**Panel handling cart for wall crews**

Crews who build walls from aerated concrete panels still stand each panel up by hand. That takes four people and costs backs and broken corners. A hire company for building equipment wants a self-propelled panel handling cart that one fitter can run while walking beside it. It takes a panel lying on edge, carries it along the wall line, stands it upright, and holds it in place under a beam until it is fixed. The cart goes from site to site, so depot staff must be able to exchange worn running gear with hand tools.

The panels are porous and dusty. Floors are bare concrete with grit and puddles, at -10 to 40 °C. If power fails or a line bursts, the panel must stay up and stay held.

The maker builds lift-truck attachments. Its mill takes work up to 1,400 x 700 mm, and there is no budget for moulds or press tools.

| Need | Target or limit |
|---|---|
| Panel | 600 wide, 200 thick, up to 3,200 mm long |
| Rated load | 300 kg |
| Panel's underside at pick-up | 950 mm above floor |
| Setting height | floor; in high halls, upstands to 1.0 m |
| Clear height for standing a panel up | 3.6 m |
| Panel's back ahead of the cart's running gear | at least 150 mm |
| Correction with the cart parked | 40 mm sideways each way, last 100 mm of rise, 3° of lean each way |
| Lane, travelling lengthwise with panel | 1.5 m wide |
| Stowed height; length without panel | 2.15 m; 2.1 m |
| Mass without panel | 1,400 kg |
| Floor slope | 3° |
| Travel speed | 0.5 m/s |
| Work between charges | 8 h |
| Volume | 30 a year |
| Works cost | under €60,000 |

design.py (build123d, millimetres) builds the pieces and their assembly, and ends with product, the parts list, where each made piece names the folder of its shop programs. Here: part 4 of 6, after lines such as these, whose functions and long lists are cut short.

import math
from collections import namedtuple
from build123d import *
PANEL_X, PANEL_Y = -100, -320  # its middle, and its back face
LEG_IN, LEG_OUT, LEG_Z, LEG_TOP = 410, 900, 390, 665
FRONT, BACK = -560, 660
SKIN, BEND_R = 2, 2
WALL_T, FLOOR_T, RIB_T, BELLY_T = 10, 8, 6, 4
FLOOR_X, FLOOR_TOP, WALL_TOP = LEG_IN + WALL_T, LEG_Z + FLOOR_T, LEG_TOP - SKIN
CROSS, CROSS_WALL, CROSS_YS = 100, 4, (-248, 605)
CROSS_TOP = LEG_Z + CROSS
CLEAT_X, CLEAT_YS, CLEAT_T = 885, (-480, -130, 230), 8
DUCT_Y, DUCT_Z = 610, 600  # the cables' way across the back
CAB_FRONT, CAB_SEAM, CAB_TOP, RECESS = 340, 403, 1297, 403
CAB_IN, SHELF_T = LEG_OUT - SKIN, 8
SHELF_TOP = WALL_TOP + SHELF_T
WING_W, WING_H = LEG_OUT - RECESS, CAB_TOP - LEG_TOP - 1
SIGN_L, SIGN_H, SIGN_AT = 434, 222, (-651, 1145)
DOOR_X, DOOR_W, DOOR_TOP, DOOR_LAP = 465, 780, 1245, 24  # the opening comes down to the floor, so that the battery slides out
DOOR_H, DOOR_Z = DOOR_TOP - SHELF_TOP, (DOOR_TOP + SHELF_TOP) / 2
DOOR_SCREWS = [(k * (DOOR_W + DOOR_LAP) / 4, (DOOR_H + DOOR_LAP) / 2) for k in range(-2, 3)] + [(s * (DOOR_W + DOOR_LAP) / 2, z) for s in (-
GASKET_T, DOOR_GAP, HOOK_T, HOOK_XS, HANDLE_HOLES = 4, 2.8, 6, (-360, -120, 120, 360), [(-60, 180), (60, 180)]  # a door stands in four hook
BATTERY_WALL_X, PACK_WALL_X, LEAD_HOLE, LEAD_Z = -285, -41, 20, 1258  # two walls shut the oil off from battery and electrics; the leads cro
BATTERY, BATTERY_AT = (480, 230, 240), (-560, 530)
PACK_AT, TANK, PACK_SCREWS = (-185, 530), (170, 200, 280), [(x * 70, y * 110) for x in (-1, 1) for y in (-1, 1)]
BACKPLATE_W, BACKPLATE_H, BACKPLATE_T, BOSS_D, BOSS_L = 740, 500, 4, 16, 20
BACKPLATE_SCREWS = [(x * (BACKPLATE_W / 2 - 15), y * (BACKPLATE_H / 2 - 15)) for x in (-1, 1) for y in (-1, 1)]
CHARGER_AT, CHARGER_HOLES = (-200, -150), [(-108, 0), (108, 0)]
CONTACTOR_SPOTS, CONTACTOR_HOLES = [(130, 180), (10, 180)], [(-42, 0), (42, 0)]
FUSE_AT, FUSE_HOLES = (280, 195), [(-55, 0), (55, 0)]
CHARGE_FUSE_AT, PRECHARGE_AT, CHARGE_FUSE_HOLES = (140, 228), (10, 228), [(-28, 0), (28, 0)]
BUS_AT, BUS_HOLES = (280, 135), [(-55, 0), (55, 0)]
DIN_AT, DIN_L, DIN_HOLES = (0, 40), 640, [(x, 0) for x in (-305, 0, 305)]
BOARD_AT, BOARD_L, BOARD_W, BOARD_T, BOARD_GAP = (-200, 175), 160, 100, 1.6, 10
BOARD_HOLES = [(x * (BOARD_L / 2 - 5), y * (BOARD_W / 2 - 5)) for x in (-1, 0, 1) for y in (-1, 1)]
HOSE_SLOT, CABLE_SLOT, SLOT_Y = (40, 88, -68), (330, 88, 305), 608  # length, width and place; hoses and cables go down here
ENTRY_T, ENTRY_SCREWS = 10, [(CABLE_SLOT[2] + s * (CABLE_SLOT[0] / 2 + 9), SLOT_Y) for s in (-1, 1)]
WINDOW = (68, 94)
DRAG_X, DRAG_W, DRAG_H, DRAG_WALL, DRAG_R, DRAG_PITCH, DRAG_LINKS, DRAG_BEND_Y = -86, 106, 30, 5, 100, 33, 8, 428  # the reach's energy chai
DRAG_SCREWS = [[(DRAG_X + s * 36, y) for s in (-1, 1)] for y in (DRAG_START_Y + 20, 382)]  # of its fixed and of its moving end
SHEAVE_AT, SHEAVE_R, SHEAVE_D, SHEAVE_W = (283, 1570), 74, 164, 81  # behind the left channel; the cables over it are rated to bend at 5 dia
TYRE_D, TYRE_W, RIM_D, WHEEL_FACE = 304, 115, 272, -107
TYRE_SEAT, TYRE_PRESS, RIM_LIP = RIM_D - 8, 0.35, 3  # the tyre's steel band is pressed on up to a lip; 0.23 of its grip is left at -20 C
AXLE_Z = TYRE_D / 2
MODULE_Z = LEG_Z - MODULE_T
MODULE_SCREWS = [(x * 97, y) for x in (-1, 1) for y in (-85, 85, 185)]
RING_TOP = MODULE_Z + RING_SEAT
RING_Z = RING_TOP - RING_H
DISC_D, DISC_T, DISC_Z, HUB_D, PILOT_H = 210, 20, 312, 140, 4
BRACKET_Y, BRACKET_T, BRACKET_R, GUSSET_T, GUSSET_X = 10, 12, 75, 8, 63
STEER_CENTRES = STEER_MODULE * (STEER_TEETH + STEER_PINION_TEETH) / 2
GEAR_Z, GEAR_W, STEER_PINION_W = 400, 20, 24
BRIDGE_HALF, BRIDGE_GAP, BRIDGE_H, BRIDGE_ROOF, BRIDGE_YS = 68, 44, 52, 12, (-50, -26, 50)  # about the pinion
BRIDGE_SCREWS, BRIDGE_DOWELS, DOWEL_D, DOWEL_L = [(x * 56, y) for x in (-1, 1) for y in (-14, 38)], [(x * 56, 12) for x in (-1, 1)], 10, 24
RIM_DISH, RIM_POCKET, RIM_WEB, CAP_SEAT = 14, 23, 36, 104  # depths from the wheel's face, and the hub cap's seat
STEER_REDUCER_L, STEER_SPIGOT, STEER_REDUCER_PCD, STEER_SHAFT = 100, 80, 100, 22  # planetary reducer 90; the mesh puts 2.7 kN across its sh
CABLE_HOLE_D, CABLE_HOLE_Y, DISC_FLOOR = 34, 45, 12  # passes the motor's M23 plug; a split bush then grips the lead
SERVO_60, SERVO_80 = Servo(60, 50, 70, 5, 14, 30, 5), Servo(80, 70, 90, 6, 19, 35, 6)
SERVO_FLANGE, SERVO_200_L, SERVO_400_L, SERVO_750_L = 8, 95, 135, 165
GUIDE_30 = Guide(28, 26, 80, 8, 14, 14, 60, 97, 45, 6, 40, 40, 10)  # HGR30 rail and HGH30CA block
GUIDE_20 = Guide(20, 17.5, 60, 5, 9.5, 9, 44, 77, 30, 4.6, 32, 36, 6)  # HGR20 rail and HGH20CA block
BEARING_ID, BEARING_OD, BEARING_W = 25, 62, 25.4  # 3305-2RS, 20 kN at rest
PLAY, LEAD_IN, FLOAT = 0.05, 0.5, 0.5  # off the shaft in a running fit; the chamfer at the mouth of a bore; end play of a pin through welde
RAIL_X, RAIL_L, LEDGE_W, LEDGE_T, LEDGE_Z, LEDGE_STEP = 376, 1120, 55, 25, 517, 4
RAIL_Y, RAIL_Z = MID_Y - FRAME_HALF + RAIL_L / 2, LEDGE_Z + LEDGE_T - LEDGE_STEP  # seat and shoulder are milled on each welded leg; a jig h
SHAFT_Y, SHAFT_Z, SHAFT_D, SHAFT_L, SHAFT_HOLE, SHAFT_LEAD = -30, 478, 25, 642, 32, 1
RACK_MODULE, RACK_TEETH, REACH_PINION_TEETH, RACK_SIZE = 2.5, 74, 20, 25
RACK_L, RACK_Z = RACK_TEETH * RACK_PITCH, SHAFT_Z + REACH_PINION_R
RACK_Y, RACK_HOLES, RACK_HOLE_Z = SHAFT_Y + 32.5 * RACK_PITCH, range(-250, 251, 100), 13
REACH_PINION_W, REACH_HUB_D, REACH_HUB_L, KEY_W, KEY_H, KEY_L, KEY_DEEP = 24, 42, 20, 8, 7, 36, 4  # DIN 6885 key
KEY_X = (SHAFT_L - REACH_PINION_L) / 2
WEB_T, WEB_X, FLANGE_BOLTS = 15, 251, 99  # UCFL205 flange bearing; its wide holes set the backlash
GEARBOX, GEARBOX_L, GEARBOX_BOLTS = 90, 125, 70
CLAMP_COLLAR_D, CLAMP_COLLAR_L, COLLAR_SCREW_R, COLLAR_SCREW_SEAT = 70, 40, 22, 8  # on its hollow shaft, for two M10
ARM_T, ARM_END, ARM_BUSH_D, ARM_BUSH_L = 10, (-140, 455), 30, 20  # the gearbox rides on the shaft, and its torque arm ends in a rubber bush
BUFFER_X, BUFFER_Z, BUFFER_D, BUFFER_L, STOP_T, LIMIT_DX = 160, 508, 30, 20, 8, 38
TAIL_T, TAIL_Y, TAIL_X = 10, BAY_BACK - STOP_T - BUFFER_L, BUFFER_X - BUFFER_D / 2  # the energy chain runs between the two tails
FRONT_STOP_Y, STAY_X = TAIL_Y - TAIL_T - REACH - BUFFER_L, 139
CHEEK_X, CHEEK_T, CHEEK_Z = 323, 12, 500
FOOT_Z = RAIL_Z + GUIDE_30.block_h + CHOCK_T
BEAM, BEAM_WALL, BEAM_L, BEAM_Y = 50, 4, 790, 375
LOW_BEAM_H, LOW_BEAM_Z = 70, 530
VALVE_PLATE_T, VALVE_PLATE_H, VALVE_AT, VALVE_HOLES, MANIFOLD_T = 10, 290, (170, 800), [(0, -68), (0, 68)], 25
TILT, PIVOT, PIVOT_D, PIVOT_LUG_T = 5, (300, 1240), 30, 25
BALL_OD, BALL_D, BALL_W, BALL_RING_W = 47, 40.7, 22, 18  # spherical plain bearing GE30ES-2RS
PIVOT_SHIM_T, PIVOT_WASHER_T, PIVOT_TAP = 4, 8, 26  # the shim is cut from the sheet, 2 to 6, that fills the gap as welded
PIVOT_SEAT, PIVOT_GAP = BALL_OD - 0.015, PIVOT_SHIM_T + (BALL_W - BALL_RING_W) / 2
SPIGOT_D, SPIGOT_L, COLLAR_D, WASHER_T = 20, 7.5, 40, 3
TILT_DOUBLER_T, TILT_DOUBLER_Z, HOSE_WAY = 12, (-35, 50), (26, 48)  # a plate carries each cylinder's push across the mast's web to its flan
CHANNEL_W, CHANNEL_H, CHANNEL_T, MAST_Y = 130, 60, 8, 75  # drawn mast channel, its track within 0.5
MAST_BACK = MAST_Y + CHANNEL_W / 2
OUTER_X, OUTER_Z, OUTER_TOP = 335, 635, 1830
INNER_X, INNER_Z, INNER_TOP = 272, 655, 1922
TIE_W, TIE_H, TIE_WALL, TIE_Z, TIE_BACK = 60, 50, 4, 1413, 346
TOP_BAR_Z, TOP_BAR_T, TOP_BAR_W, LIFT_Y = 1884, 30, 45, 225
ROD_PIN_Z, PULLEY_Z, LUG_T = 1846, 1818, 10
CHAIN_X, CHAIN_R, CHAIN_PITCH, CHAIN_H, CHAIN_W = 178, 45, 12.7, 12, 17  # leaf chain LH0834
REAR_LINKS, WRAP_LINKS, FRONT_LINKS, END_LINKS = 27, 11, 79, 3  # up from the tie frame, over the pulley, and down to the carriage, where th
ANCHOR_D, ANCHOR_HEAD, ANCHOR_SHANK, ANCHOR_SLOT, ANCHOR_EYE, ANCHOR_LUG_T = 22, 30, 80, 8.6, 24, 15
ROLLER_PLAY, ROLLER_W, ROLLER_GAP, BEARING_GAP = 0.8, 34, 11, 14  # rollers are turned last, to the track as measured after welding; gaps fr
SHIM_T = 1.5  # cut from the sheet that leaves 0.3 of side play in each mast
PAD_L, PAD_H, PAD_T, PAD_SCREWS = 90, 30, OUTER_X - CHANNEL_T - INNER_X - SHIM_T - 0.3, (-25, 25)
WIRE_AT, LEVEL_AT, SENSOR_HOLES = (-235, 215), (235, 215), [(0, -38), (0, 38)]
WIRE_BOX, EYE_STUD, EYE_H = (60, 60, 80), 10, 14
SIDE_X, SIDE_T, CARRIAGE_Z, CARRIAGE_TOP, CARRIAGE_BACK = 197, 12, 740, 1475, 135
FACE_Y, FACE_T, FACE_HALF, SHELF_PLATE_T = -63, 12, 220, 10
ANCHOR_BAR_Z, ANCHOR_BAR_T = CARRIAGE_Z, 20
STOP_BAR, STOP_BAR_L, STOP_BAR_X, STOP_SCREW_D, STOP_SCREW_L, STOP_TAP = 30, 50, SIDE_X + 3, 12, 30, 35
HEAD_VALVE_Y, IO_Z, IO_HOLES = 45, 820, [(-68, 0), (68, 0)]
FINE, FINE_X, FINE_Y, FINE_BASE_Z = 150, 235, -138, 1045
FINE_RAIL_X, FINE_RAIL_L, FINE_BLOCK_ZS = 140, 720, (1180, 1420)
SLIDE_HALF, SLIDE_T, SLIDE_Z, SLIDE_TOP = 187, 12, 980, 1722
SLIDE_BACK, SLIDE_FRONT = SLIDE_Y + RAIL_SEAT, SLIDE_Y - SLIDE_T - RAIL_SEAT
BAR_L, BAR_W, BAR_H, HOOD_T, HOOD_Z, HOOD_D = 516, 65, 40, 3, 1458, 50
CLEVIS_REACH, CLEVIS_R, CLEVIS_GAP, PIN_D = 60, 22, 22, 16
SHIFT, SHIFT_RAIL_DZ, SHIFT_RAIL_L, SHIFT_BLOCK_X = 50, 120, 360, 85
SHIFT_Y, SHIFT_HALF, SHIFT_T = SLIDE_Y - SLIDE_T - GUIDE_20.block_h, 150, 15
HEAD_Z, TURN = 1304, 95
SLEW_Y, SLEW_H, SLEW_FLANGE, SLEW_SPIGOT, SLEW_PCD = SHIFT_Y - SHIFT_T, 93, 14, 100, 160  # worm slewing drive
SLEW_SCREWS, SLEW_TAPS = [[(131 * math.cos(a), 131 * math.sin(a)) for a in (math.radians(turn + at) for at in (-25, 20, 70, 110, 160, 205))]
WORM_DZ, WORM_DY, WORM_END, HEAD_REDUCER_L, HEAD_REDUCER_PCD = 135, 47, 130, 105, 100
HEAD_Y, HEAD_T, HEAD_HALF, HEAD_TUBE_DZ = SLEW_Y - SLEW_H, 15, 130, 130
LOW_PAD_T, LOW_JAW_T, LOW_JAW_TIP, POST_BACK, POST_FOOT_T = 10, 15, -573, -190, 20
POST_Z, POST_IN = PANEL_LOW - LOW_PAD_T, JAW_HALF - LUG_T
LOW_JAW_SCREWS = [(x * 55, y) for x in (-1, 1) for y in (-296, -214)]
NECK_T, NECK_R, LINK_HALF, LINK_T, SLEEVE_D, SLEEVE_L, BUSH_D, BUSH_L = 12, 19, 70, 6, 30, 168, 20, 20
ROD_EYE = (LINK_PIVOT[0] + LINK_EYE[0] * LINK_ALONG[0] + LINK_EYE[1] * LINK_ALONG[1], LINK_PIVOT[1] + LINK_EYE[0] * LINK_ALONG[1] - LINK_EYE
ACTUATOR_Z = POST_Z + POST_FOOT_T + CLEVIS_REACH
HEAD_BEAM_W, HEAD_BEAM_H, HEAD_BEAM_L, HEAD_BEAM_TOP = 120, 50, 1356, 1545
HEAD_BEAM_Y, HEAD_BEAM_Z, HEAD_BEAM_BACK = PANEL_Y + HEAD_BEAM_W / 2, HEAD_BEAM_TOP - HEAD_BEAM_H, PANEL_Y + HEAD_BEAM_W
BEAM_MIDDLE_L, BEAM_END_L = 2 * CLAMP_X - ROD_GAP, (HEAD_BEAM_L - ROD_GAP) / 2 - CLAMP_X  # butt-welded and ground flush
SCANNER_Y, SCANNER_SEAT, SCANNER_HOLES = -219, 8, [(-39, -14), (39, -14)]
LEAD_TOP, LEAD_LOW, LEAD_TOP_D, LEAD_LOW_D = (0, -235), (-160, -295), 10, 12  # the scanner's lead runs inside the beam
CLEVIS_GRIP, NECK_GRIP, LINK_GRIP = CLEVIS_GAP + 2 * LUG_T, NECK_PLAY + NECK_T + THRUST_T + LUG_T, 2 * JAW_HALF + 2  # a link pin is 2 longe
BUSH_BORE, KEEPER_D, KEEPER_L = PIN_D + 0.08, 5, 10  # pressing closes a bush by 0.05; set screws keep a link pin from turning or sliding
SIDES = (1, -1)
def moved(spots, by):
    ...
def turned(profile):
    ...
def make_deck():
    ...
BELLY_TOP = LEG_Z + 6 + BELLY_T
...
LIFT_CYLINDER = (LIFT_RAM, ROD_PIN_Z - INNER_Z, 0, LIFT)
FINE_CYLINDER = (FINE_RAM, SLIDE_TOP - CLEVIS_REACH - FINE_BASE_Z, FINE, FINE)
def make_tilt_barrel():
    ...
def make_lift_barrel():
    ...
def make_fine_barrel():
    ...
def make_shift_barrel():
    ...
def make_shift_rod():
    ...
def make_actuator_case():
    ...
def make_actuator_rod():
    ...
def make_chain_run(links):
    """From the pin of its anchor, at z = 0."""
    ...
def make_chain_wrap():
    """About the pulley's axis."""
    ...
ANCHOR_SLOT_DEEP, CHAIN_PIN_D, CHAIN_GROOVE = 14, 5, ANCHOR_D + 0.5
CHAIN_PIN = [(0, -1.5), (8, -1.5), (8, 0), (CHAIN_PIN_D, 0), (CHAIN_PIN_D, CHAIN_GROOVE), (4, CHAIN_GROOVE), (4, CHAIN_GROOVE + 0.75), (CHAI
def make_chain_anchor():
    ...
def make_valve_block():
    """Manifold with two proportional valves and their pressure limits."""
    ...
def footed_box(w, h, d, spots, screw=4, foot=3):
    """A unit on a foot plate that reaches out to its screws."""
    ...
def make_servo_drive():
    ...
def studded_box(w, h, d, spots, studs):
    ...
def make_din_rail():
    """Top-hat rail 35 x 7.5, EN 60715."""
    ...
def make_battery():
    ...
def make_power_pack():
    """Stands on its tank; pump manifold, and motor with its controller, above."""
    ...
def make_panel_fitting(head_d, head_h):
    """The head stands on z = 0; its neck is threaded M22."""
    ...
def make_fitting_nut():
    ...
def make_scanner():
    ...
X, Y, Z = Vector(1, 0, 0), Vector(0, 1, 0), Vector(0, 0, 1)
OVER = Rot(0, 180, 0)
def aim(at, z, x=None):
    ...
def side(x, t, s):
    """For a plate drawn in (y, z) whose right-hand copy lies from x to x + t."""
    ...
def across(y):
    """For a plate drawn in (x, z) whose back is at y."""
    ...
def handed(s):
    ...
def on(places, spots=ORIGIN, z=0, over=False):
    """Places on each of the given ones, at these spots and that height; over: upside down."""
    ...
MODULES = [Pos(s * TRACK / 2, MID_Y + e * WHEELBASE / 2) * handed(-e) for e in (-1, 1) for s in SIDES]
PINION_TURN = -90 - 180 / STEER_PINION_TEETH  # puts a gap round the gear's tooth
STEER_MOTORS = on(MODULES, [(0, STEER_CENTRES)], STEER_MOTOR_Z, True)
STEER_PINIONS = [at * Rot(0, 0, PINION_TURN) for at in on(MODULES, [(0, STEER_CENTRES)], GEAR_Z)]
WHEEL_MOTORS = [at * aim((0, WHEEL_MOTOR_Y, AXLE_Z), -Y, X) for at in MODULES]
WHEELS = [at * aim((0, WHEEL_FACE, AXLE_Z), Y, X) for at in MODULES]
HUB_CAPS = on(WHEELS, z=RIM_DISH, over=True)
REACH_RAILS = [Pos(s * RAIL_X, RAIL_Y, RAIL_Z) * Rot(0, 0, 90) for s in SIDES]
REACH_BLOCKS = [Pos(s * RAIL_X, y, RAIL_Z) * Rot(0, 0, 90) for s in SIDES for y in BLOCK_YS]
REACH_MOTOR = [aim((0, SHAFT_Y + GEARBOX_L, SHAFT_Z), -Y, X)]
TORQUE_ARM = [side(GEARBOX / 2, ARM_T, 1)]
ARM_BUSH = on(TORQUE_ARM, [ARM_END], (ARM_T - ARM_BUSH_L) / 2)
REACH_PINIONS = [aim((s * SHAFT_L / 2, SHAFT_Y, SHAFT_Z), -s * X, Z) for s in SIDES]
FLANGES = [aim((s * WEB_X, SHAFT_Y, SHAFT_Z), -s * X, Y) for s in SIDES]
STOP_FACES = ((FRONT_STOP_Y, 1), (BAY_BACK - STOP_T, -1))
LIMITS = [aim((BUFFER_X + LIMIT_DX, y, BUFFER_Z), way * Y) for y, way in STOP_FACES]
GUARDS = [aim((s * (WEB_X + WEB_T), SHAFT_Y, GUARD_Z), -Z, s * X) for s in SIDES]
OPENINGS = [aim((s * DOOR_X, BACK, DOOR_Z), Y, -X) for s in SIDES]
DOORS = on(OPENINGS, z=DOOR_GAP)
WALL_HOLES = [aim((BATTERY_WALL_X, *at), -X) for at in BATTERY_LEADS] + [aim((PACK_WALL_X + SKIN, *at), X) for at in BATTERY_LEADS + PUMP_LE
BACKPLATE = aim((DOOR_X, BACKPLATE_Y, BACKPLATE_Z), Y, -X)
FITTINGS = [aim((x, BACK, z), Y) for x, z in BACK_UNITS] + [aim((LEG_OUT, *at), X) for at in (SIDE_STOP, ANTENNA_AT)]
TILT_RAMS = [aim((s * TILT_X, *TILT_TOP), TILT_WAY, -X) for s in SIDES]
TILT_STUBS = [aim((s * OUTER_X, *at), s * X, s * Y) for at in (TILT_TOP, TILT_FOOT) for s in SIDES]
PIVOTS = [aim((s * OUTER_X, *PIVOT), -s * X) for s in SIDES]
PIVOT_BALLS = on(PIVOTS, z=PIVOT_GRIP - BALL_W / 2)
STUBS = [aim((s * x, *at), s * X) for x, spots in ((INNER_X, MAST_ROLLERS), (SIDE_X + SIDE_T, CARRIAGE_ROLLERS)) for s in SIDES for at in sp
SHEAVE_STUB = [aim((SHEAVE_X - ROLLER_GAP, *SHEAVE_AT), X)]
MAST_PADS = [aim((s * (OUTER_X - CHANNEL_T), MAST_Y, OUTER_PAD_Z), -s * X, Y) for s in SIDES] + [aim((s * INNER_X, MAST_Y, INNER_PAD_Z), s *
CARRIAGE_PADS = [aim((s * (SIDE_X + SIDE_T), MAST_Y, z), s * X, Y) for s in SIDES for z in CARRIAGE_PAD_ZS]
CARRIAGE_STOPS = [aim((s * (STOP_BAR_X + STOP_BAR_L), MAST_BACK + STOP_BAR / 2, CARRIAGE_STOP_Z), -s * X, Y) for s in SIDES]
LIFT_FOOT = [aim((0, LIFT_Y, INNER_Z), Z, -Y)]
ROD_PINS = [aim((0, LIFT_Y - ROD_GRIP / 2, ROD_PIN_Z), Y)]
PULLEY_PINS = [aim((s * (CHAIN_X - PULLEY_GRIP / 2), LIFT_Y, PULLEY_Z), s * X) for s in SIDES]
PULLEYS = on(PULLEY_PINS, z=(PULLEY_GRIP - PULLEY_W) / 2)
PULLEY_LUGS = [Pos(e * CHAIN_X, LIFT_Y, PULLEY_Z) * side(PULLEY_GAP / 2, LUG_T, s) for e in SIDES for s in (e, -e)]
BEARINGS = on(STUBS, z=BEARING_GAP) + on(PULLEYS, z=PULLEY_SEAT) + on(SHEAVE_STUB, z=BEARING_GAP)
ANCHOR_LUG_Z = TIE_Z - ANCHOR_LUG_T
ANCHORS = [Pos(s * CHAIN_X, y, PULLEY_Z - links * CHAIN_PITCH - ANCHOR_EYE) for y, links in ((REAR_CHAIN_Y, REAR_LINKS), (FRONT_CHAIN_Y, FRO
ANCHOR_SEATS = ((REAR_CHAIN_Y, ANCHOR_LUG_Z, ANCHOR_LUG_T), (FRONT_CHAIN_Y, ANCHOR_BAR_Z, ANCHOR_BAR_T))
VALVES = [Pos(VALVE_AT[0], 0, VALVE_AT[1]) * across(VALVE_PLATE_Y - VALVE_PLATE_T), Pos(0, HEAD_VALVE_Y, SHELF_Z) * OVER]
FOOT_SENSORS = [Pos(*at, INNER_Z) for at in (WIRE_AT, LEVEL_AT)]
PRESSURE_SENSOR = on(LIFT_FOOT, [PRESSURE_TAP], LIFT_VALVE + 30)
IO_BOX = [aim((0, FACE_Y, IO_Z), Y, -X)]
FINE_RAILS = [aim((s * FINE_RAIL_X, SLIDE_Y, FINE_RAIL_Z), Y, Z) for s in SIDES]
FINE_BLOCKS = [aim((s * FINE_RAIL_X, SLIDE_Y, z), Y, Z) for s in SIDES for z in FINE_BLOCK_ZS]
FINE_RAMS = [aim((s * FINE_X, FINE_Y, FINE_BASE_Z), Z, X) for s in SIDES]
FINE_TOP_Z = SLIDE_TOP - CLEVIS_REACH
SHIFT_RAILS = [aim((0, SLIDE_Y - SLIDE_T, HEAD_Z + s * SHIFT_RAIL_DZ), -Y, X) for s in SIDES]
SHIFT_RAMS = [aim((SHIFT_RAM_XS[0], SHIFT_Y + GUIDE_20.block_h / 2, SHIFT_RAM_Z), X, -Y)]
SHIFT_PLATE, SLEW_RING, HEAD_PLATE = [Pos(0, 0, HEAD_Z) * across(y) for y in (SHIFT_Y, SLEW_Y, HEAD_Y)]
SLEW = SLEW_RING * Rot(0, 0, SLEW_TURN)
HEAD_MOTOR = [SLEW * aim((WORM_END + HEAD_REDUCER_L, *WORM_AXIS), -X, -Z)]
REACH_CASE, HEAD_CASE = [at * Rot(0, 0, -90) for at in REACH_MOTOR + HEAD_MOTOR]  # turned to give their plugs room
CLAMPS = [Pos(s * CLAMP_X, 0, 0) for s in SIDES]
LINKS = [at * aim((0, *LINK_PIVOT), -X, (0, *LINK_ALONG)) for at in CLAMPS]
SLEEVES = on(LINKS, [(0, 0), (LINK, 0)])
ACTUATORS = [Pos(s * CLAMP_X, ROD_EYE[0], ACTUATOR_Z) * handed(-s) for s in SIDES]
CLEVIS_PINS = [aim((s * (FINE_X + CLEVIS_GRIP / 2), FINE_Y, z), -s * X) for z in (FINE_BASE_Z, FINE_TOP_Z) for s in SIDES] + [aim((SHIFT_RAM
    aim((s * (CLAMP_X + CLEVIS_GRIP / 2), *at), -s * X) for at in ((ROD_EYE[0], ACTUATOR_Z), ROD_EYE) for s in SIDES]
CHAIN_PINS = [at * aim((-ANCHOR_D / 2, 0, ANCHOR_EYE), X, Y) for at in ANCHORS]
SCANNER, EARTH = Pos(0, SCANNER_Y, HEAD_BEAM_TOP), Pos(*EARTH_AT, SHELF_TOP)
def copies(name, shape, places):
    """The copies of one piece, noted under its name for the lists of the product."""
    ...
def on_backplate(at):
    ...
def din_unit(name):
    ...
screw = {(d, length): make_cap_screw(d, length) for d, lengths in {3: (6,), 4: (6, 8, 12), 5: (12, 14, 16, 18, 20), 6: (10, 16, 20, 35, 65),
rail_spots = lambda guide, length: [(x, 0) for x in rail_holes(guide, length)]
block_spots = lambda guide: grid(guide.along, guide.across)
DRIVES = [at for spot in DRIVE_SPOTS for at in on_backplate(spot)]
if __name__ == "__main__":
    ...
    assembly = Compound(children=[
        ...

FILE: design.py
        *copies("Gearbox web", make_gearbox_web(), [side((GEARBOX + ARM_T + ARM_BUSH_L) / 2, WEB_T, 1)]),  # Gearbox web
        *copies("Stop bracket", make_stop_bracket(), [Pos(s * BUFFER_X, y - way * STOP_T / 2, BUFFER_Z) * handed(s) * across(STOP_T / 2) for y, way in STOP_FACES for s in SIDES]),  # Stop bracket
        *copies("Stop stay", make_stop_stay(), [side(STAY_X, STOP_T, s) for s in SIDES]),  # Stop stay
        *copies("Guard cleat", make_guard_cleat(), [at * Rot(0, 0, 180) for at in on(GUARDS, GUARD_SCREWS, SKIN)]),  # Guard cleat
        *copies("Deck", make_deck(), [Pos(0, CROSS_YS[0] - CROSS / 2 + BEND_R, CROSS_TOP + SKIN) * OVER]),  # Deck
        *copies("Rail ledge", make_rail_ledge(), [aim((s * (LEG_IN - LEDGE_W / 2), RAIL_Y, LEDGE_Z + LEDGE_T / 2), s * Y, -s * X) for s in SIDES]),  # Rail ledge
        *copies("Right leg cover", make_right_leg_cover(), [Pos(LEG_IN + (COVER_W - FOLD) / 2, FRONT + (COVER_L + FOLD) / 2, LEG_TOP) * OVER]),  # Right leg cover
        *copies("Left leg cover", make_left_leg_cover(), [Pos(-LEG_IN - (COVER_W - FOLD) / 2, FRONT + (COVER_L + FOLD) / 2, LEG_TOP) * OVER]),  # Left leg cover
        *copies("Cover cleat", make_cover_cleat(), [Pos(s * CLEAT_X, y, FLOOR_TOP) * handed(s) for s in SIDES for y in CLEAT_YS]),  # Cover cleat
        *copies("Cover screw", screw[6, 16], on([Pos()], [(s * CLEAT_X, y) for s in SIDES for y in CLEAT_YS], LEG_Z, True)),  # Cover screw
        # Cabinet
        *copies("Cabinet floor", make_cabinet_floor(), [Pos(0, 0, WALL_TOP)]),  # Cabinet floor
        *copies("Cabinet front", make_cabinet_front(), [across(CAB_SEAM + SKIN)]),  # Cabinet front
        *copies("Cabinet back", make_cabinet_back(), [across(BACK)]),  # Cabinet back
        *copies("Cabinet hood", make_cabinet_hood(), [Pos(0, CAB_MID, CAB_TOP) * OVER]),  # Cabinet hood
        *copies("Cabinet wing", make_cabinet_wing(), [aim((s * (RECESS + WING_W / 2), CAB_FRONT, CAB_TOP - WING_H / 2), Y, X) for s in SIDES]),  # Cabinet wing
        *copies("Battery wall", make_battery_wall(), [side(BATTERY_WALL_X, SKIN, 1)]),  # Battery wall
        *copies("Pack wall", make_pack_wall(), [side(PACK_WALL_X, SKIN, 1)]),  # Pack wall
        *copies("Wall grommet", make_plug(LEAD_HOLE, SKIN, 12), WALL_HOLES),  # Wall grommet
        *copies("Sign plate", make_sign_plate(), [aim((SIGN_AT[0], CAB_FRONT, SIGN_AT[1]), -Y, X)]),  # Sign plate
        *copies("Backplate boss", make_backplate_boss(), on([BACKPLATE], BACKPLATE_SCREWS, -BOSS_L)),  # Backplate boss
        *copies("Cabinet screw", screw[10, 25], on([Pos()], POST_SPOTS, SHELF_TOP)),  # Cabinet screw
        *copies("Hose grommet", make_grommet(*HOSE_SLOT[:2], SHELF_T), [Pos(HOSE_SLOT[2], SLOT_Y, SHELF_TOP)]),  # Hose grommet
        *copies("Cable entry", make_cable_entry(), [Pos(0, 0, SHELF_TOP)]),  # Cable entry
        *copies("Entry screw", screw[5, 16], on([Pos()], ENTRY_SCREWS, SHELF_TOP + ENTRY_T)),  # Entry screw
        *copies("Leg grommet", make_grommet(*WINDOW, WALL_T), [aim((s * LEG_IN, DUCT_Y, DUCT_Z), -s * X, Y) for s in SIDES]),  # Leg grommet
        *copies("Door nut", make_clinch_nut(), on(OPENINGS, DOOR_SCREWS, -SKIN, True)),  # Door nut
        *copies("Door hook", make_door_hook(), [at * aim((x + HOOK_T / 2, -DOOR_H / 2 - DOOR_LAP, 0), -X, Z) for at in OPENINGS for x in HOOK_XS]),  # Door hook
        *copies("Service door", make_service_door(), DOORS),  # Service door
        *copies("Door gasket", make_door_gasket(), DOORS),  # Door gasket
        *copies("Door handle", make_door_handle(), on(DOORS, z=SKIN)),  # Door handle
        *copies("Handle screw", screw[5, 12], on(DOORS, HANDLE_HOLES, over=True)),  # Handle screw
        *copies("Door screw", make_button_screw(12), on(DOORS, DOOR_SCREWS, SKIN)),  # Door screw
        *copies("Battery", make_battery(), [Pos(*BATTERY_AT, SHELF_TOP)]),  # Battery
        *copies("Power pack", make_power_pack(), [Pos(*PACK_AT, SHELF_TOP)]),  # Power pack
        *copies("Floor screw", screw[8, 12], on([Pos()], SHELF_TAPS, SHELF_TOP + 4)),  # Floor screw
        *copies("Earth lug", make_earth_lug(), [EARTH]),  # Earth lug
        *copies("Earth screw", screw[6, 10], on([EARTH], z=LUG_H)),  # Earth screw
        *copies("Backplate", make_backplate(), [BACKPLATE]),  # Backplate
        *copies("Backplate screw", screw[6, 16], on([BACKPLATE], BACKPLATE_SCREWS, BACKPLATE_T)),  # Backplate screw
        *copies("Servo drive", make_servo_drive(), DRIVES),  # Servo drive
        *copies("Charger", footed_box(196, 120, 70, CHARGER_HOLES), on_backplate(CHARGER_AT)),  # Charger
        *copies("Contactor", studded_box(64, 60, 70, CONTACTOR_HOLES, [(-18, 0), (18, 0)]), on([BACKPLATE], CONTACTOR_SPOTS, BACKPLATE_T)),  # Contactor
        *copies("Main fuse", studded_box(92, 36, 24, FUSE_HOLES, [(-30, 0), (30, 0)]), on_backplate(FUSE_AT)),  # Main fuse
        *copies("Charge fuse", studded_box(40, 20, 20, CHARGE_FUSE_HOLES, [(-12, 0), (12, 0)]), on_backplate(CHARGE_FUSE_AT)),  # Charge fuse
        *copies("Precharge unit", studded_box(40, 20, 20, CHARGE_FUSE_HOLES, [(-12, 0), (12, 0)]), on_backplate(PRECHARGE_AT)),  # Precharge unit
        *copies("Minus bar", studded_box(92, 30, 20, BUS_HOLES, [(-30, 0), (0, 0), (30, 0)]), on_backplate(BUS_AT)),  # Minus bar
        *copies("Unit screw", screw[4, 8], on([BACKPLATE], BACKPLATE_TAPS[: -len(DIN_HOLES)], BACKPLATE_T + 3)),  # Unit screw
        *copies("Device rail", make_din_rail(), on_backplate(DIN_AT)),  # Device rail
        *copies("Device rail screw", screw[4, 6], on(on_backplate(DIN_AT), DIN_HOLES, 1)),  # Device rail screw
        *copies("Fuse block", *din_unit("Fuse block")),  # Fuse block

        *copies("Logic fuse", *din_unit("Logic fuse")),  # Logic fuse
        *copies("DC converter", *din_unit("DC converter")),  # DC converter
        *copies("Safety relay", *din_unit("Safety relay")),  # Safety relay
        *copies("Controller", *din_unit("Controller")),  # Controller
        *copies("Radio receiver", *din_unit("Radio receiver")),  # Radio receiver
        *copies("Mains breaker", *din_unit("Mains breaker")),  # Mains breaker
        *copies("Board standoff", sleeve(4.2, 3, 0, BOARD_GAP), on([BACKPLATE], moved(BOARD_HOLES, BOARD_AT))),  # Board standoff
        *copies("Valve board", make_valve_board(), on([BACKPLATE], [BOARD_AT], BOARD_GAP)),  # Valve board
        *copies("Board screw", screw[3, 6], on([BACKPLATE], moved(BOARD_HOLES, BOARD_AT), BOARD_GAP + BOARD_T)),  # Board screw
        *copies("Beacon", make_panel_fitting(50, 60), FITTINGS[:1]),  # Beacon
        *copies("Stop button", make_panel_fitting(40, 32), [FITTINGS[1], FITTINGS[5]]),  # Stop button
        *copies("Main switch", make_panel_fitting(56, 30), FITTINGS[2:3]),  # Main switch
        *copies("Charge inlet", make_panel_fitting(34, 24), FITTINGS[3:4]),  # Charge inlet
        *copies("Reset button", make_panel_fitting(24, 16), FITTINGS[4:5]),  # Reset button
        *copies("Antenna", make_panel_fitting(46, 16), FITTINGS[6:]),  # Antenna
        *copies("Fitting nut", make_fitting_nut(), on(FITTINGS, z=-SKIN, over=True)),  # Fitting nut
        # Wheel modules
        *copies("Module plate", make_module_plate(), on(MODULES, z=LEG_Z, over=True)),  # Module plate
        *copies("Module screw", screw[8, 25], on(MODULES, MODULE_SCREWS, MODULE_Z, True)),  # Module screw
        *copies("Slewing ring outer", make_slewing_outer(), on(MODULES, z=RING_Z)),  # Slewing ring outer
        *copies("Slewing ring inner", make_slewing_inner(), on(MODULES, z=RING_Z)),  # Slewing ring inner
        *copies("Ring screw", screw[8, 25], on(MODULES, RING_OUT_SPOTS, RING_Z + 9, True)),  # Ring screw
        *copies("Swivel disc", make_swivel_disc(), on(MODULES, z=DISC_Z)),  # Swivel disc
        *copies("Lead bush", make_lead_bush(), on(MODULES, [(0, CABLE_HOLE_Y)], DISC_Z, True)),  # Lead bush
        *copies("Wheel bracket", make_wheel_bracket(), [at * across(BRACKET_Y + BRACKET_T) for at in on(MODULES, z=AXLE_Z)]),  # Wheel bracket
        *copies("Wheel gusset", make_wheel_gusset(), [at * side(GUSSET_X, GUSSET_T, s) for at in on(MODULES, [(0, BRACKET_Y + BRACKET_T)], DISC_Z) for s in SIDES]),  # Wheel gusset
        *copies("Steering gear", make_steering_gear(), on(MODULES, z=RING_TOP)),  # Steering gear
        *copies("Gear screw", screw[8, 80], on(MODULES, RING_IN_SPOTS, GEAR_Z + GEAR_W)),  # Gear screw
        *copies("Motor bridge", make_motor_bridge(), on(MODULES, [(0, STEER_CENTRES)], LEG_Z)),  # Motor bridge
        *copies("Bridge dowel", make_dowel(), on(MODULES, DOWEL_SPOTS, LEG_Z - DOWEL_L / 2)),  # Bridge dowel
        *copies("Bridge screw", screw[6, 65], on(MODULES, BRIDGE_SPOTS, LEG_Z + BRIDGE_H)),  # Bridge screw
        *copies("Steering reducer", make_steering_reducer(), STEER_MOTORS),  # Steering reducer
        *copies("Steering reducer input", make_reducer_input(SERVO_60, SUN_END), STEER_MOTORS),  # Steering reducer input
        *copies("Steering reducer output", make_steering_output(), [at * Rot(0, 0, -90 - PINION_TURN) for at in STEER_MOTORS]),  # Steering reducer output
        *copies("Steering reducer screw", screw[6, 20], on(STEER_MOTORS, STEER_REDUCER_SPOTS, STEER_REDUCER_L - 10, True)),  # Steering reducer screw
        *copies("Steering pinion", make_steering_pinion(), STEER_PINIONS),  # Steering pinion
        *copies("Pinion washer", make_pinion_washer(), on(STEER_PINIONS, z=-WASHER_T)),  # Pinion washer
        *copies("Pinion screw", screw[6, 16], on(STEER_PINIONS, z=-WASHER_T, over=True)),  # Pinion screw
        *copies("Steering motor", make_servo_case(SERVO_60, SERVO_200_L), STEER_MOTORS),  # Steering motor
        *copies("Steering rotor", make_servo_rotor(SERVO_60, SERVO_200_L), STEER_MOTORS),  # Steering rotor
        *copies("Wheel reducer", make_wheel_reducer(), WHEEL_MOTORS),  # Wheel reducer
        *copies("Wheel reducer input", make_reducer_input(SERVO_60, SUN_END + 10), WHEEL_MOTORS),  # Wheel reducer input
        *copies("Wheel reducer output", make_wheel_output(), WHEEL_MOTORS),  # Wheel reducer output
        *copies("Wheel reducer screw", screw[8, 25], on(WHEEL_MOTORS, WHEEL_REDUCER_SPOTS, HUB_SEAT - BRACKET_T, True)),  # Wheel reducer screw
        *copies("Drive motor", make_servo_case(SERVO_60, SERVO_400_L), WHEEL_MOTORS + [REACH_CASE]),  # Drive motor
        *copies("Drive rotor", make_servo_rotor(SERVO_60, SERVO_400_L), WHEEL_MOTORS + REACH_MOTOR),  # Drive rotor
        *copies("Motor screw", screw[5, 16], on(STEER_MOTORS + WHEEL_MOTORS + REACH_MOTOR, servo_spots(SERVO_60), -SERVO_FLANGE, True)),  # Motor screw
        *copies("Wheel rim", make_wheel_rim(), WHEELS),  # Wheel rim
        *copies("Tyre", make_tyre(), WHEELS),  # Tyre
        *copies("Tyre band", sleeve(RIM_D - PLAY, TYRE_SEAT - TYRE_PRESS, RIM_LIP, TYRE_W), WHEELS),  # Tyre band
        *copies("Wheel screw", screw[8, 25], on(WHEELS, WHEEL_SPOTS, RIM_POCKET, True)),  # Wheel screw
        *copies("Hub cap", make_hub_cap(), HUB_CAPS),  # Hub cap
        *copies("Cap O-ring", make_cap_ring(), on(HUB_CAPS, z=sum(CAP_GROOVE) / 2)),  # Cap O-ring
        # Reach
        *copies("Reach rail", make_rail(GUIDE_30, RAIL_L), REACH_RAILS),  # Reach rail
        *copies("Reach rail screw", screw[8, 30], on(REACH_RAILS, rail_spots(GUIDE_30, RAIL_L), GUIDE_30.seat)),  # Reach rail screw
        *copies("Reach block", make_runner_block(GUIDE_30), REACH_BLOCKS),  # Reach block
        *copies("Block chock", make_chock(), on(REACH_BLOCKS, z=GUIDE_30.block_h)),  # Block chock
        *copies("Reach block washer", make_washer(8), on(REACH_BLOCKS, block_spots(GUIDE_30), FOOT_TOP - RAIL_Z)),  # Reach block washer
        *copies("Reach block screw", screw[8, 30], on(REACH_BLOCKS, block_spots(GUIDE_30), FOOT_TOP - RAIL_Z + WASHERS[8][2])),  # Reach block screw
        *copies("Reach gearbox", make_reach_gearbox(), REACH_MOTOR),  # Reach gearbox
        *copies("Reach gearbox input", make_reducer_input(SERVO_60, GEARBOX_SUN), REACH_MOTOR),  # Reach gearbox input
        *copies("Reach gearbox output", make_reach_output(), REACH_MOTOR),  # Reach gearbox output
        *copies("Torque arm", make_torque_arm(), TORQUE_ARM),  # Torque arm
        *copies("Gearbox screw", screw[8, 20], on(TORQUE_ARM, GEARBOX_SPOTS, ARM_T)),  # Gearbox screw
        *copies("Arm bush", sleeve(ARM_BUSH_D + 0.5, 18, 2, ARM_BUSH_L - 2), ARM_BUSH),  # Arm bush
        *copies("Arm bush core", sleeve(18, 10.2, 0, ARM_BUSH_L), ARM_BUSH),  # Arm bush core
        *copies("Arm screw", screw[10, 35], on(ARM_BUSH, over=True)),  # Arm screw
        *copies("Flange bearing", make_flange_housing(), FLANGES),  # Flange bearing
        *copies("Flange bearing insert", make_flange_insert(), FLANGES),  # Flange bearing insert
        *copies("Flange washer", make_washer(12), on(FLANGES, [(s * FLANGE_BOLTS / 2, 0) for s in SIDES], 13)),  # Flange washer
        *copies("Flange screw", screw[12, 30], on(FLANGES, [(s * FLANGE_BOLTS / 2, 0) for s in SIDES], 13 + WASHERS[12][2])),  # Flange screw
        *copies("Cross shaft", make_cross_shaft(), [Pos(0, SHAFT_Y, SHAFT_Z)]),  # Cross shaft
        *copies("Shaft key", make_key(), [Pos(s * KEY_X, SHAFT_Y, SHAFT_Z + SHAFT_D / 2 - KEY_DEEP) for s in SIDES]),  # Shaft key
        *copies("Reach pinion", make_reach_pinion(), REACH_PINIONS),  # Reach pinion
        *copies("Set screw", sleeve(6, 0, -8, 0), [at * aim((0, SHAFT_D / 2 + 8, REACH_PINION_W + REACH_HUB_L / 2), Y) for at in REACH_PINIONS] + [at * aim((SHAFT_D / 2 + 8, 0, INSERT_SCREW_Z), X) for at in FLANGES]),  # Set screw
        *copies("Collar screw", screw[10, 25], [REACH_MOTOR[0] * aim((x, COLLAR_SCREW_SEAT, z), Y) for x, z in COLLAR_SCREWS]),  # Collar screw
        *copies("Shaft plug", make_plug(SHAFT_HOLE, WALL_T), [aim((s * FLOOR_X, SHAFT_Y, SHAFT_Z), s * X) for s in SIDES]),  # Shaft plug
        *copies("Pinion guard", make_pinion_guard(), GUARDS),  # Pinion guard
        *copies("Guard screw", make_button_screw(10), on(GUARDS, GUARD_SCREWS, over=True)),  # Guard screw
        *copies("Buffer", make_buffer(), [aim((s * BUFFER_X, y, BUFFER_Z), way * Y) for y, way in STOP_FACES for s in SIDES]),  # Buffer
        *copies("Limit switch", make_limit_switch(), LIMITS),  # Limit switch
        *copies("Switch nut", make_nut(6), on(LIMITS, z=-STOP_T, over=True)),  # Switch nut
        *copies("Cheek", make_cheek(), [side(CHEEK_X, CHEEK_T, s) for s in SIDES]),  # Cheek
        *copies("Cheek grommet", make_grommet(*HOSE_WAY, CHEEK_T), [aim((s * OUTER_X, PORT_Y, VALVE_AT[1]), s * X, Y) for s in SIDES]),  # Cheek grommet
        *copies("Carriage foot", make_carriage_foot(), [Pos(s * RAIL_X, FOOT_Y, FOOT_Z) * handed(s) for s in SIDES]),  # Carriage foot
        *copies("Top beam", make_top_beam(), [aim((0, BEAM_Y, CAB_TOP - BEAM / 2), X, Y)]),  # Top beam
        *copies("Low beam", make_low_beam(), [aim((0, BEAM_Y, LOW_BEAM_Z + LOW_BEAM_H / 2), X, Y)]),  # Low beam
        *copies("Tail plate", make_tail_plate(), [Pos(0, TAIL_Y - TAIL_T / 2) * handed(s) * across(TAIL_T / 2) for s in SIDES]),  # Tail plate
        *copies("Tail rib", make_tail_rib(), [Pos(s * (CHEEK_X + TAIL_X) / 2, (TAIL_Y - TAIL_T + BEAM_BACK) / 2, LOW_BEAM_Z + TAIL_T) for s in SIDES]),  # Tail rib
        *copies("Valve plate", make_valve_plate(), [across(VALVE_PLATE_Y)]),  # Valve plate
        *copies("Rack", make_rack(), [aim((s * (CHEEK_X - RACK_SIZE / 2), RACK_Y, RACK_Z), -Z, Y) for s in SIDES]),  # Rack
        *copies("Rack screw", screw[6, 35], [aim((s * (CHEEK_X - RACK_SIZE), *at), -s * X) for s in SIDES for at in RACK_SPOTS]),  # Rack screw
        *copies("Valve block", make_valve_block(), VALVES),  # Valve block
        *copies("Valve screw", screw[8, 35], on(VALVES, VALVE_HOLES, MANIFOLD_T)),  # Valve screw
        *copies("Energy chain", make_energy_chain(), [Pos()]),  # Energy chain
        *copies("Energy chain end", make_energy_chain_end(), [Pos()]),  # Energy chain end
        *copies("Energy chain screw", make_button_screw(10), [Pos(x, y, BELLY_TOP + DRAG_BAR + up) for spots, up in zip(DRAG_SCREWS, (0, 2 * DRAG_R)) for x, y in spots]),  # Energy chain screw
        # Tilt and mast
        *copies("Tilt stub", make_tilt_stub(), TILT_STUBS),  # Tilt stub
        *copies("Tilt doubler", make_tilt_doubler(), TILT_STUBS[2:]),  # Tilt doubler
        *copies("Tilt barrel", make_tilt_barrel(), TILT_RAMS),  # Tilt barrel
        *copies("Tilt rod", make_ram_rod(*TILT_CYLINDER), TILT_RAMS),  # Tilt rod
        *copies("Tilt washer", make_stub_washer(), on(TILT_STUBS, z=TILT_STUB[-1][1])),  # Tilt washer
        *copies("Tilt screw", screw[8, 16], on(TILT_STUBS, z=TILT_STUB[-1][1] + WASHER_T)),  # Tilt screw
        *copies("Pivot pin", make_pivot_pin(), PIVOTS),  # Pivot pin
        *copies("Pivot shim", make_pivot_shim(), on(PIVOTS, z=CHEEK_T)),  # Pivot shim
        *copies("Pivot bearing ball", ball_ring(PIVOT_D, BALL_D, BALL_W), PIVOT_BALLS),  # Pivot bearing ball
        *copies("Pivot bearing ring", ball_ring(BALL_OD, BALL_D + PLAY, BALL_RING_W), PIVOT_BALLS),  # Pivot bearing ring
        *copies("Pivot washer", make_pivot_washer(), on(PIVOTS, z=PIVOT_GRIP)),  # Pivot washer
        *copies("Pivot screw", screw[12, 30], on(PIVOTS, z=PIVOT_GRIP + PIVOT_WASHER_T)),  # Pivot screw
        *copies("Outer channel", make_outer_channel(), [Pos(s * OUTER_X, MAST_Y, OUTER_Z) * Rot(0, 0, s * 90) for s in SIDES]),  # Outer channel
        *copies("Tie side", make_tie_side(), [aim((s * TIE_X, MAST_BACK, TIE_Z + TIE_H / 2), Y, s * X) for s in SIDES]),  # Tie side
        *copies("Tie back", make_tie_back(), [aim((0, TIE_Y, TIE_Z + TIE_H / 2), X, Y)]),  # Tie back
        *copies("Anchor lug", make_anchor_lug(), [Pos(s * CHAIN_X, REAR_CHAIN_Y, ANCHOR_LUG_Z) for s in SIDES]),  # Anchor lug
        *copies("Cable bracket", make_cable_bracket(), [across(TIE_BACK + CABLE_BRACKET_T)]),  # Cable bracket
        *copies("Pivot lug", make_pivot_lug(), [aim((s * (CHEEK_X - PIVOT_GAP - PIVOT_LUG_T), *PIVOT), s * X, Y) for s in SIDES]),  # Pivot lug
        *copies("Mast foot", make_mast_foot(), [Pos(0, 0, OUTER_Z)]),  # Mast foot
        *copies("Foot rib", make_foot_rib(), [Pos(0, 0, INNER_Z) * across(FOOT_RIB_Y)]),  # Foot rib
        *copies("Foot gusset", make_foot_gusset(), [Pos(0, MAST_BACK, INNER_Z) * side(FOOT_GUSSET_X, LUG_T, s) for s in SIDES]),  # Foot gusset
        *copies("Height encoder", footed_box(*WIRE_BOX, SENSOR_HOLES, 5), FOOT_SENSORS[:1]),  # Height encoder
        *copies("Inclinometer", footed_box(44, 44, 24, SENSOR_HOLES, 5), FOOT_SENSORS[1:]),  # Inclinometer
        *copies("Sensor screw", screw[5, 12], on(FOOT_SENSORS, SENSOR_HOLES, 3) + on(IO_BOX, IO_HOLES, 3)),  # Sensor screw
        *copies("Lift barrel", make_lift_barrel(), LIFT_FOOT),  # Lift barrel
        *copies("Lift rod", make_ram_rod(*LIFT_CYLINDER), LIFT_FOOT),  # Lift rod
        *copies("Pressure sensor", make_pressure_sensor(), PRESSURE_SENSOR),  # Pressure sensor
        *copies("Barrel washer", make_barrel_washer(), on(LIFT_FOOT, z=-MAST_FOOT_T, over=True)),  # Barrel washer
        *copies("Barrel screw", screw[8, 16], on(LIFT_FOOT, z=-MAST_FOOT_T - WASHER_T, over=True)),  # Barrel screw
        *copies("Right inner channel", make_right_inner_channel(), [Pos(INNER_X, MAST_Y, INNER_Z) * Rot(0, 0, 90)]),  # Right inner channel
        *copies("Left inner channel", make_left_inner_channel(), [Pos(-INNER_X, MAST_Y, INNER_Z) * Rot(0, 0, -90)]),  # Left inner channel
        *copies("Inner tie", make_inner_tie(), [Pos(0, 0, INNER_Z) * across(MAST_BACK + LUG_T)]),  # Inner tie
        *copies("Carriage stop", make_carriage_stop(), CARRIAGE_STOPS),  # Carriage stop
        *copies("Stop screw", screw[STOP_SCREW_D, STOP_SCREW_L], on(CARRIAGE_STOPS, z=STOP_BAR_L)),  # Stop screw
        *copies("Top bar", make_top_bar(), [aim((0, LIFT_Y, TOP_BAR_Z + TOP_BAR_T / 2), X, Y)]),  # Top bar
        *copies("Wire eye", make_wire_eye(), [Pos(*WIRE_AT, TOP_BAR_Z) * OVER]),  # Wire eye
        *copies("Top arm", make_top_arm(), [aim((s * (INNER_X - CHANNEL_H / 2), MAST_BACK + TOP_ARM_L / 2, TOP_BAR_Z + TOP_BAR_T / 2), Y, X) for s in SIDES]),  # Top arm
        *copies("Rod lug", make_rod_lug(), [Pos(0, LIFT_Y + s * (ROD_GRIP - LUG_T) / 2, ROD_PIN_Z) * across(LUG_T / 2) for s in SIDES]),  # Rod lug
        *copies("Pulley lug", make_pulley_lug(), PULLEY_LUGS[:3]),  # Pulley lug
        *copies("Sheave hanger", make_sheave_hanger(), PULLEY_LUGS[3:]),  # Sheave hanger
        *copies("Rod pin", make_rod_pin(), ROD_PINS),  # Rod pin
        *copies("Pulley pin", make_pulley_pin(), PULLEY_PINS),  # Pulley pin
        *copies("Pin washer", make_stub_washer(), on(PULLEY_PINS, z=PULLEY_GRIP) + on(ROD_PINS, z=ROD_GRIP)),  # Pin washer
        *copies("Pin screw", screw[8, 16], on(PULLEY_PINS, z=PULLEY_GRIP + WASHER_T) + on(ROD_PINS, z=ROD_GRIP + WASHER_T)),  # Pin screw
        *copies("Pulley spacer", make_pulley_spacer(), [at * Pos(0, 0, (PULLEY_GRIP - SPACER_L + s * (BEARING_W + SPACER_L)) / 2) for at in PULLEY_PINS for s in SIDES]),  # Pulley spacer
        *copies("Chain pulley", make_chain_pulley(), PULLEYS),  # Chain pulley
        *copies("Roller stub", make_roller_stub(), STUBS + SHEAVE_STUB),  # Roller stub
        *copies("Mast roller", make_mast_roller(), on(STUBS, z=ROLLER_GAP)),  # Mast roller
        *copies("Hose sheave", make_hose_sheave(), on(SHEAVE_STUB, z=ROLLER_GAP)),  # Hose sheave
        *copies("Bearing inner", sleeve(40, BEARING_ID, 0, BEARING_W), BEARINGS),  # Bearing inner
        *copies("Bearing outer", sleeve(BEARING_OD, 40.1, 0, BEARING_W), BEARINGS),  # Bearing outer
        *copies("Circlip", open_ring(CIRCLIP_D, 55, 14, CIRCLIP_T), on(BEARINGS, z=BEARING_W)),  # Circlip
        *copies("Roller washer", make_stub_washer(), on(STUBS + SHEAVE_STUB, z=BEARING_GAP + BEARING_W)),  # Roller washer
        *copies("Roller screw", screw[8, 16], on(STUBS + SHEAVE_STUB, z=BEARING_GAP + BEARING_W + WASHER_T)),  # Roller screw
        *copies("Guide pad", make_guide_pad(), on(MAST_PADS + CARRIAGE_PADS, z=SHIM_T)),  # Guide pad
        *copies("Pad shim", make_pad_shim(), MAST_PADS + CARRIAGE_PADS),  # Pad shim
        *copies("Mast pad screw", make_sunk_screw(), on(MAST_PADS, [(x, 0) for x in PAD_SCREWS], -CHANNEL_T + 0.05, True)),  # Mast pad screw
        *copies("Carriage pad screw", screw[8, 30], on(CARRIAGE_PADS, [(x, 0) for x in PAD_SCREWS], -SIDE_T, True)),  # Carriage pad screw
        *copies("Chain anchor", make_chain_anchor(), ANCHORS),  # Chain anchor
        *copies("Anchor nut", make_nut(10.8), [at for y, z, t in ANCHOR_SEATS for s in SIDES for at in (Pos(s * CHAIN_X, y, z + t), Pos(s * CHAIN_X, y, z) * OVER)]),  # Anchor nut
        *copies("Chain pin", turned(CHAIN_PIN), CHAIN_PINS),  # Chain pin
        *copies("Chain clip", open_ring(9, 4, 3.3, 0.7), on(CHAIN_PINS, z=CHAIN_GROOVE)),  # Chain clip
        *copies("Lift chain", make_chain_run(REAR_LINKS), on(ANCHORS[:2], z=ANCHOR_EYE)),  # Lift chain
        *copies("Lift chain wrap", make_chain_wrap(), [Pos(s * CHAIN_X, LIFT_Y, PULLEY_Z) for s in SIDES]),  # Lift chain wrap
        *copies("Lift chain end", make_chain_run(END_LINKS), on(ANCHORS[2:], z=ANCHOR_EYE)),  # Lift chain end
        # Lift carriage and head slide
        *copies("Carriage side", make_carriage_side(), [side(SIDE_X, SIDE_T, s) for s in SIDES]),  # Carriage side
        *copies("Carriage face", make_carriage_face(), [across(FACE_Y)]),  # Carriage face
        *copies("Carriage shelf", make_carriage_shelf(), [Pos(0, 0, SHELF_Z)]),  # Carriage shelf
        *copies("Anchor bar", make_anchor_bar(), [Pos(0, 0, ANCHOR_BAR_Z)]),  # Anchor bar
        *copies("Carriage bracket", make_carriage_bracket(), [across(SHEAVE_AT[0] - SHEAVE_D / 2 - 2)]),  # Carriage bracket
        *copies("Head IO box", footed_box(116, 90, 55, IO_HOLES, 5), IO_BOX),  # Head IO box
        *copies("Clevis lug", make_clevis_lug(), [Pos(e * FINE_X, FINE_Y, z) * Rot(turn, 0, 0) * side(CLEVIS_GAP / 2, LUG_T, s) for z, turn in ((FINE_BASE_Z, -90), (FINE_TOP_Z, 0)) for e in SIDES for s in SIDES]),  # Clevis lug
        *copies("Fine barrel", make_fine_barrel(), FINE_RAMS),  # Fine barrel

        *copies("Fine rod", make_ram_rod(*FINE_CYLINDER), FINE_RAMS),  # Fine rod
        *copies("Clevis pin", make_clevis_pin(), CLEVIS_PINS),  # Clevis pin
        *copies("Clevis clip", open_ring(23, CLIP_D, 10.4, CLIP_T), on(CLEVIS_PINS, z=CLEVIS_GRIP + FLOAT)),  # Clevis clip
        *copies("Slide plate", make_slide_plate(), [across(SLIDE_BACK)]),  # Slide plate
        *copies("Slide bar", make_slide_bar(), [aim((0, FINE_Y, SLIDE_TOP + BAR_H / 2), X, Y)]),  # Slide bar
        *copies("Slide hood", make_slide_hood(), [aim((0, SLIDE_FRONT - HOOD_D, (SLIDE_TOP + HOOD_Z) / 2), Y, X)]),  # Slide hood
        *copies("Fine rail", make_rail(GUIDE_20, FINE_RAIL_L), FINE_RAILS),  # Fine rail
        *copies("Shift rail", make_rail(GUIDE_20, SHIFT_RAIL_L), SHIFT_RAILS),  # Shift rail
        *copies("Fine rail screw", screw[5, 20], on(FINE_RAILS, rail_spots(GUIDE_20, FINE_RAIL_L), GUIDE_20.seat)),  # Fine rail screw
        *copies("Shift rail screw", screw[5, 20], on(SHIFT_RAILS, rail_spots(GUIDE_20, SHIFT_RAIL_L), GUIDE_20.seat)),  # Shift rail screw
        *copies("Head block", make_runner_block(GUIDE_20), FINE_BLOCKS + on(SHIFT_RAILS, [(s * SHIFT_BLOCK_X, 0) for s in SIDES])),  # Head block
        *copies("Fine block washer", make_washer(5), on(FINE_BLOCKS, block_spots(GUIDE_20), GUIDE_20.block_h + FACE_T)),  # Fine block washer
        *copies("Fine block screw", screw[5, 18], on(FINE_BLOCKS, block_spots(GUIDE_20), GUIDE_20.block_h + FACE_T + WASHERS[5][2])),  # Fine block screw
        *copies("Shift block screw", screw[5, 14], on([SHIFT_PLATE], SHIFT_BLOCK_SPOTS, SHIFT_T - SHIFT_SINK)),  # Shift block screw
        *copies("Shift barrel", make_shift_barrel(), SHIFT_RAMS),  # Shift barrel
        *copies("Shift rod", make_shift_rod(), SHIFT_RAMS),  # Shift rod
        *copies("Shift plate", make_shift_plate(), [SHIFT_PLATE]),  # Shift plate
        *copies("Shift pin", make_shift_pin(), on([SHIFT_PLATE], [SHIFT_EYE], SHIFT_T, True)),  # Shift pin
        # Head and clamps
        *copies("Slewing drive", make_slew_housing(), [SLEW]),  # Slewing drive
        *copies("Slewing drive ring", make_slew_ring(), [SLEW_RING]),  # Slewing drive ring
        *copies("Slewing drive worm", make_slew_worm(), [SLEW]),  # Slewing drive worm
        *copies("Slewing drive screw", screw[10, 25], on([SLEW], SLEW_SCREWS, SLEW_FLANGE)),  # Slewing drive screw
        *copies("Head reducer", make_head_reducer(), HEAD_MOTOR),  # Head reducer
        *copies("Head reducer input", make_reducer_input(SERVO_80, SUN_END + 5), HEAD_MOTOR),  # Head reducer input
        *copies("Head reducer output", make_head_output(), HEAD_MOTOR),  # Head reducer output
        *copies("Head reducer screw", screw[6, 20], on(HEAD_MOTOR, HEAD_REDUCER_SPOTS, HEAD_REDUCER_L - 10, True)),  # Head reducer screw
        *copies("Head motor", make_servo_case(SERVO_80, SERVO_750_L), [HEAD_CASE]),  # Head motor
        *copies("Head rotor", make_servo_rotor(SERVO_80, SERVO_750_L), HEAD_MOTOR),  # Head rotor
        *copies("Head motor screw", screw[6, 20], on(HEAD_MOTOR, servo_spots(SERVO_80), -SERVO_FLANGE, True)),  # Head motor screw
        *copies("Head plate", make_head_plate(), [HEAD_PLATE]),  # Head plate
        *copies("Head screw", screw[12, 35], on([HEAD_PLATE], HEAD_SPOTS, HEAD_T)),  # Head screw
        *copies("Head tube", make_head_tube(), [aim((0, PANEL_Y + TIE_H / 2, HEAD_Z - HEAD_TUBE_DZ), X, Y)]),  # Head tube
        *copies("Head beam", make_head_beam(), [aim((0, HEAD_BEAM_Y, HEAD_BEAM_Z + HEAD_BEAM_H / 2), X, Y)]),  # Head beam
        *copies("Beam neck", make_beam_neck(), [at * aim((0, PANEL_Y + TIE_W / 2, HEAD_BEAM_Z + HEAD_BEAM_H / 2), X, Y) for at in CLAMPS]),  # Beam neck
        *copies("Beam end", make_beam_end(), [aim((s * (HEAD_BEAM_L - BEAM_END_L) / 2, HEAD_BEAM_Y, HEAD_BEAM_Z + HEAD_BEAM_H / 2), X, Y) for s in SIDES]),  # Beam end
        *copies("Beam grommet", make_plug(LEAD_LOW_D, BEAM_WALL, 6), [Pos(*LEAD_LOW, HEAD_BEAM_Z) * OVER]),  # Beam grommet
        *copies("Post plate", make_post_plate(), [at * side(POST_IN, LUG_T, s) for at in CLAMPS for s in SIDES]),  # Post plate
        *copies("Post arm", make_post_arm(), [at * side(POST_IN, LUG_T, s) for at in CLAMPS for s in SIDES]),  # Post arm
        *copies("Post foot", make_post_foot(), on(CLAMPS, z=POST_Z)),  # Post foot
        *copies("Actuator lug", make_clevis_lug(), [at * Pos(0, ROD_EYE[0], ACTUATOR_Z) * Rot(180, 0, 0) * side(CLEVIS_GAP / 2, LUG_T, s) for at in CLAMPS for s in SIDES]),  # Actuator lug
        *copies("Scanner", make_scanner(), [SCANNER]),  # Scanner
        *copies("Scanner screw", screw[4, 12], on([SCANNER], SCANNER_HOLES, SCANNER_SEAT)),  # Scanner screw
        *copies("Lower jaw", make_lower_jaw(), on(CLAMPS, z=POST_Z - LOW_JAW_T)),  # Lower jaw
        *copies("Lower pad", make_lower_pad(), on(CLAMPS, z=POST_Z)),  # Lower pad
        *copies("Lower jaw screw", screw[12, 30], on(CLAMPS, LOW_JAW_SCREWS, POST_Z - LOW_JAW_T, True)),  # Lower jaw screw
        *copies("Actuator case", make_actuator_case(), ACTUATORS),  # Actuator case
        *copies("Actuator rod", make_actuator_rod(), ACTUATORS),  # Actuator rod
        *copies("Link sleeve", make_link_sleeve(), SLEEVES),  # Link sleeve
        *copies("Link bush", sleeve(BUSH_D + 0.07, BUSH_BORE, -BUSH_L / 2, BUSH_L / 2), [at * Pos(0, 0, s * (SLEEVE_L - BUSH_L) / 2) for at in SLEEVES for s in SIDES]),  # Link bush
        *copies("Link rib", make_link_rib(), [at * Pos(0, 0, (s * (CLEVIS_GAP + LUG_T) - LUG_T) / 2) for at in LINKS for s in SIDES]),  # Link rib
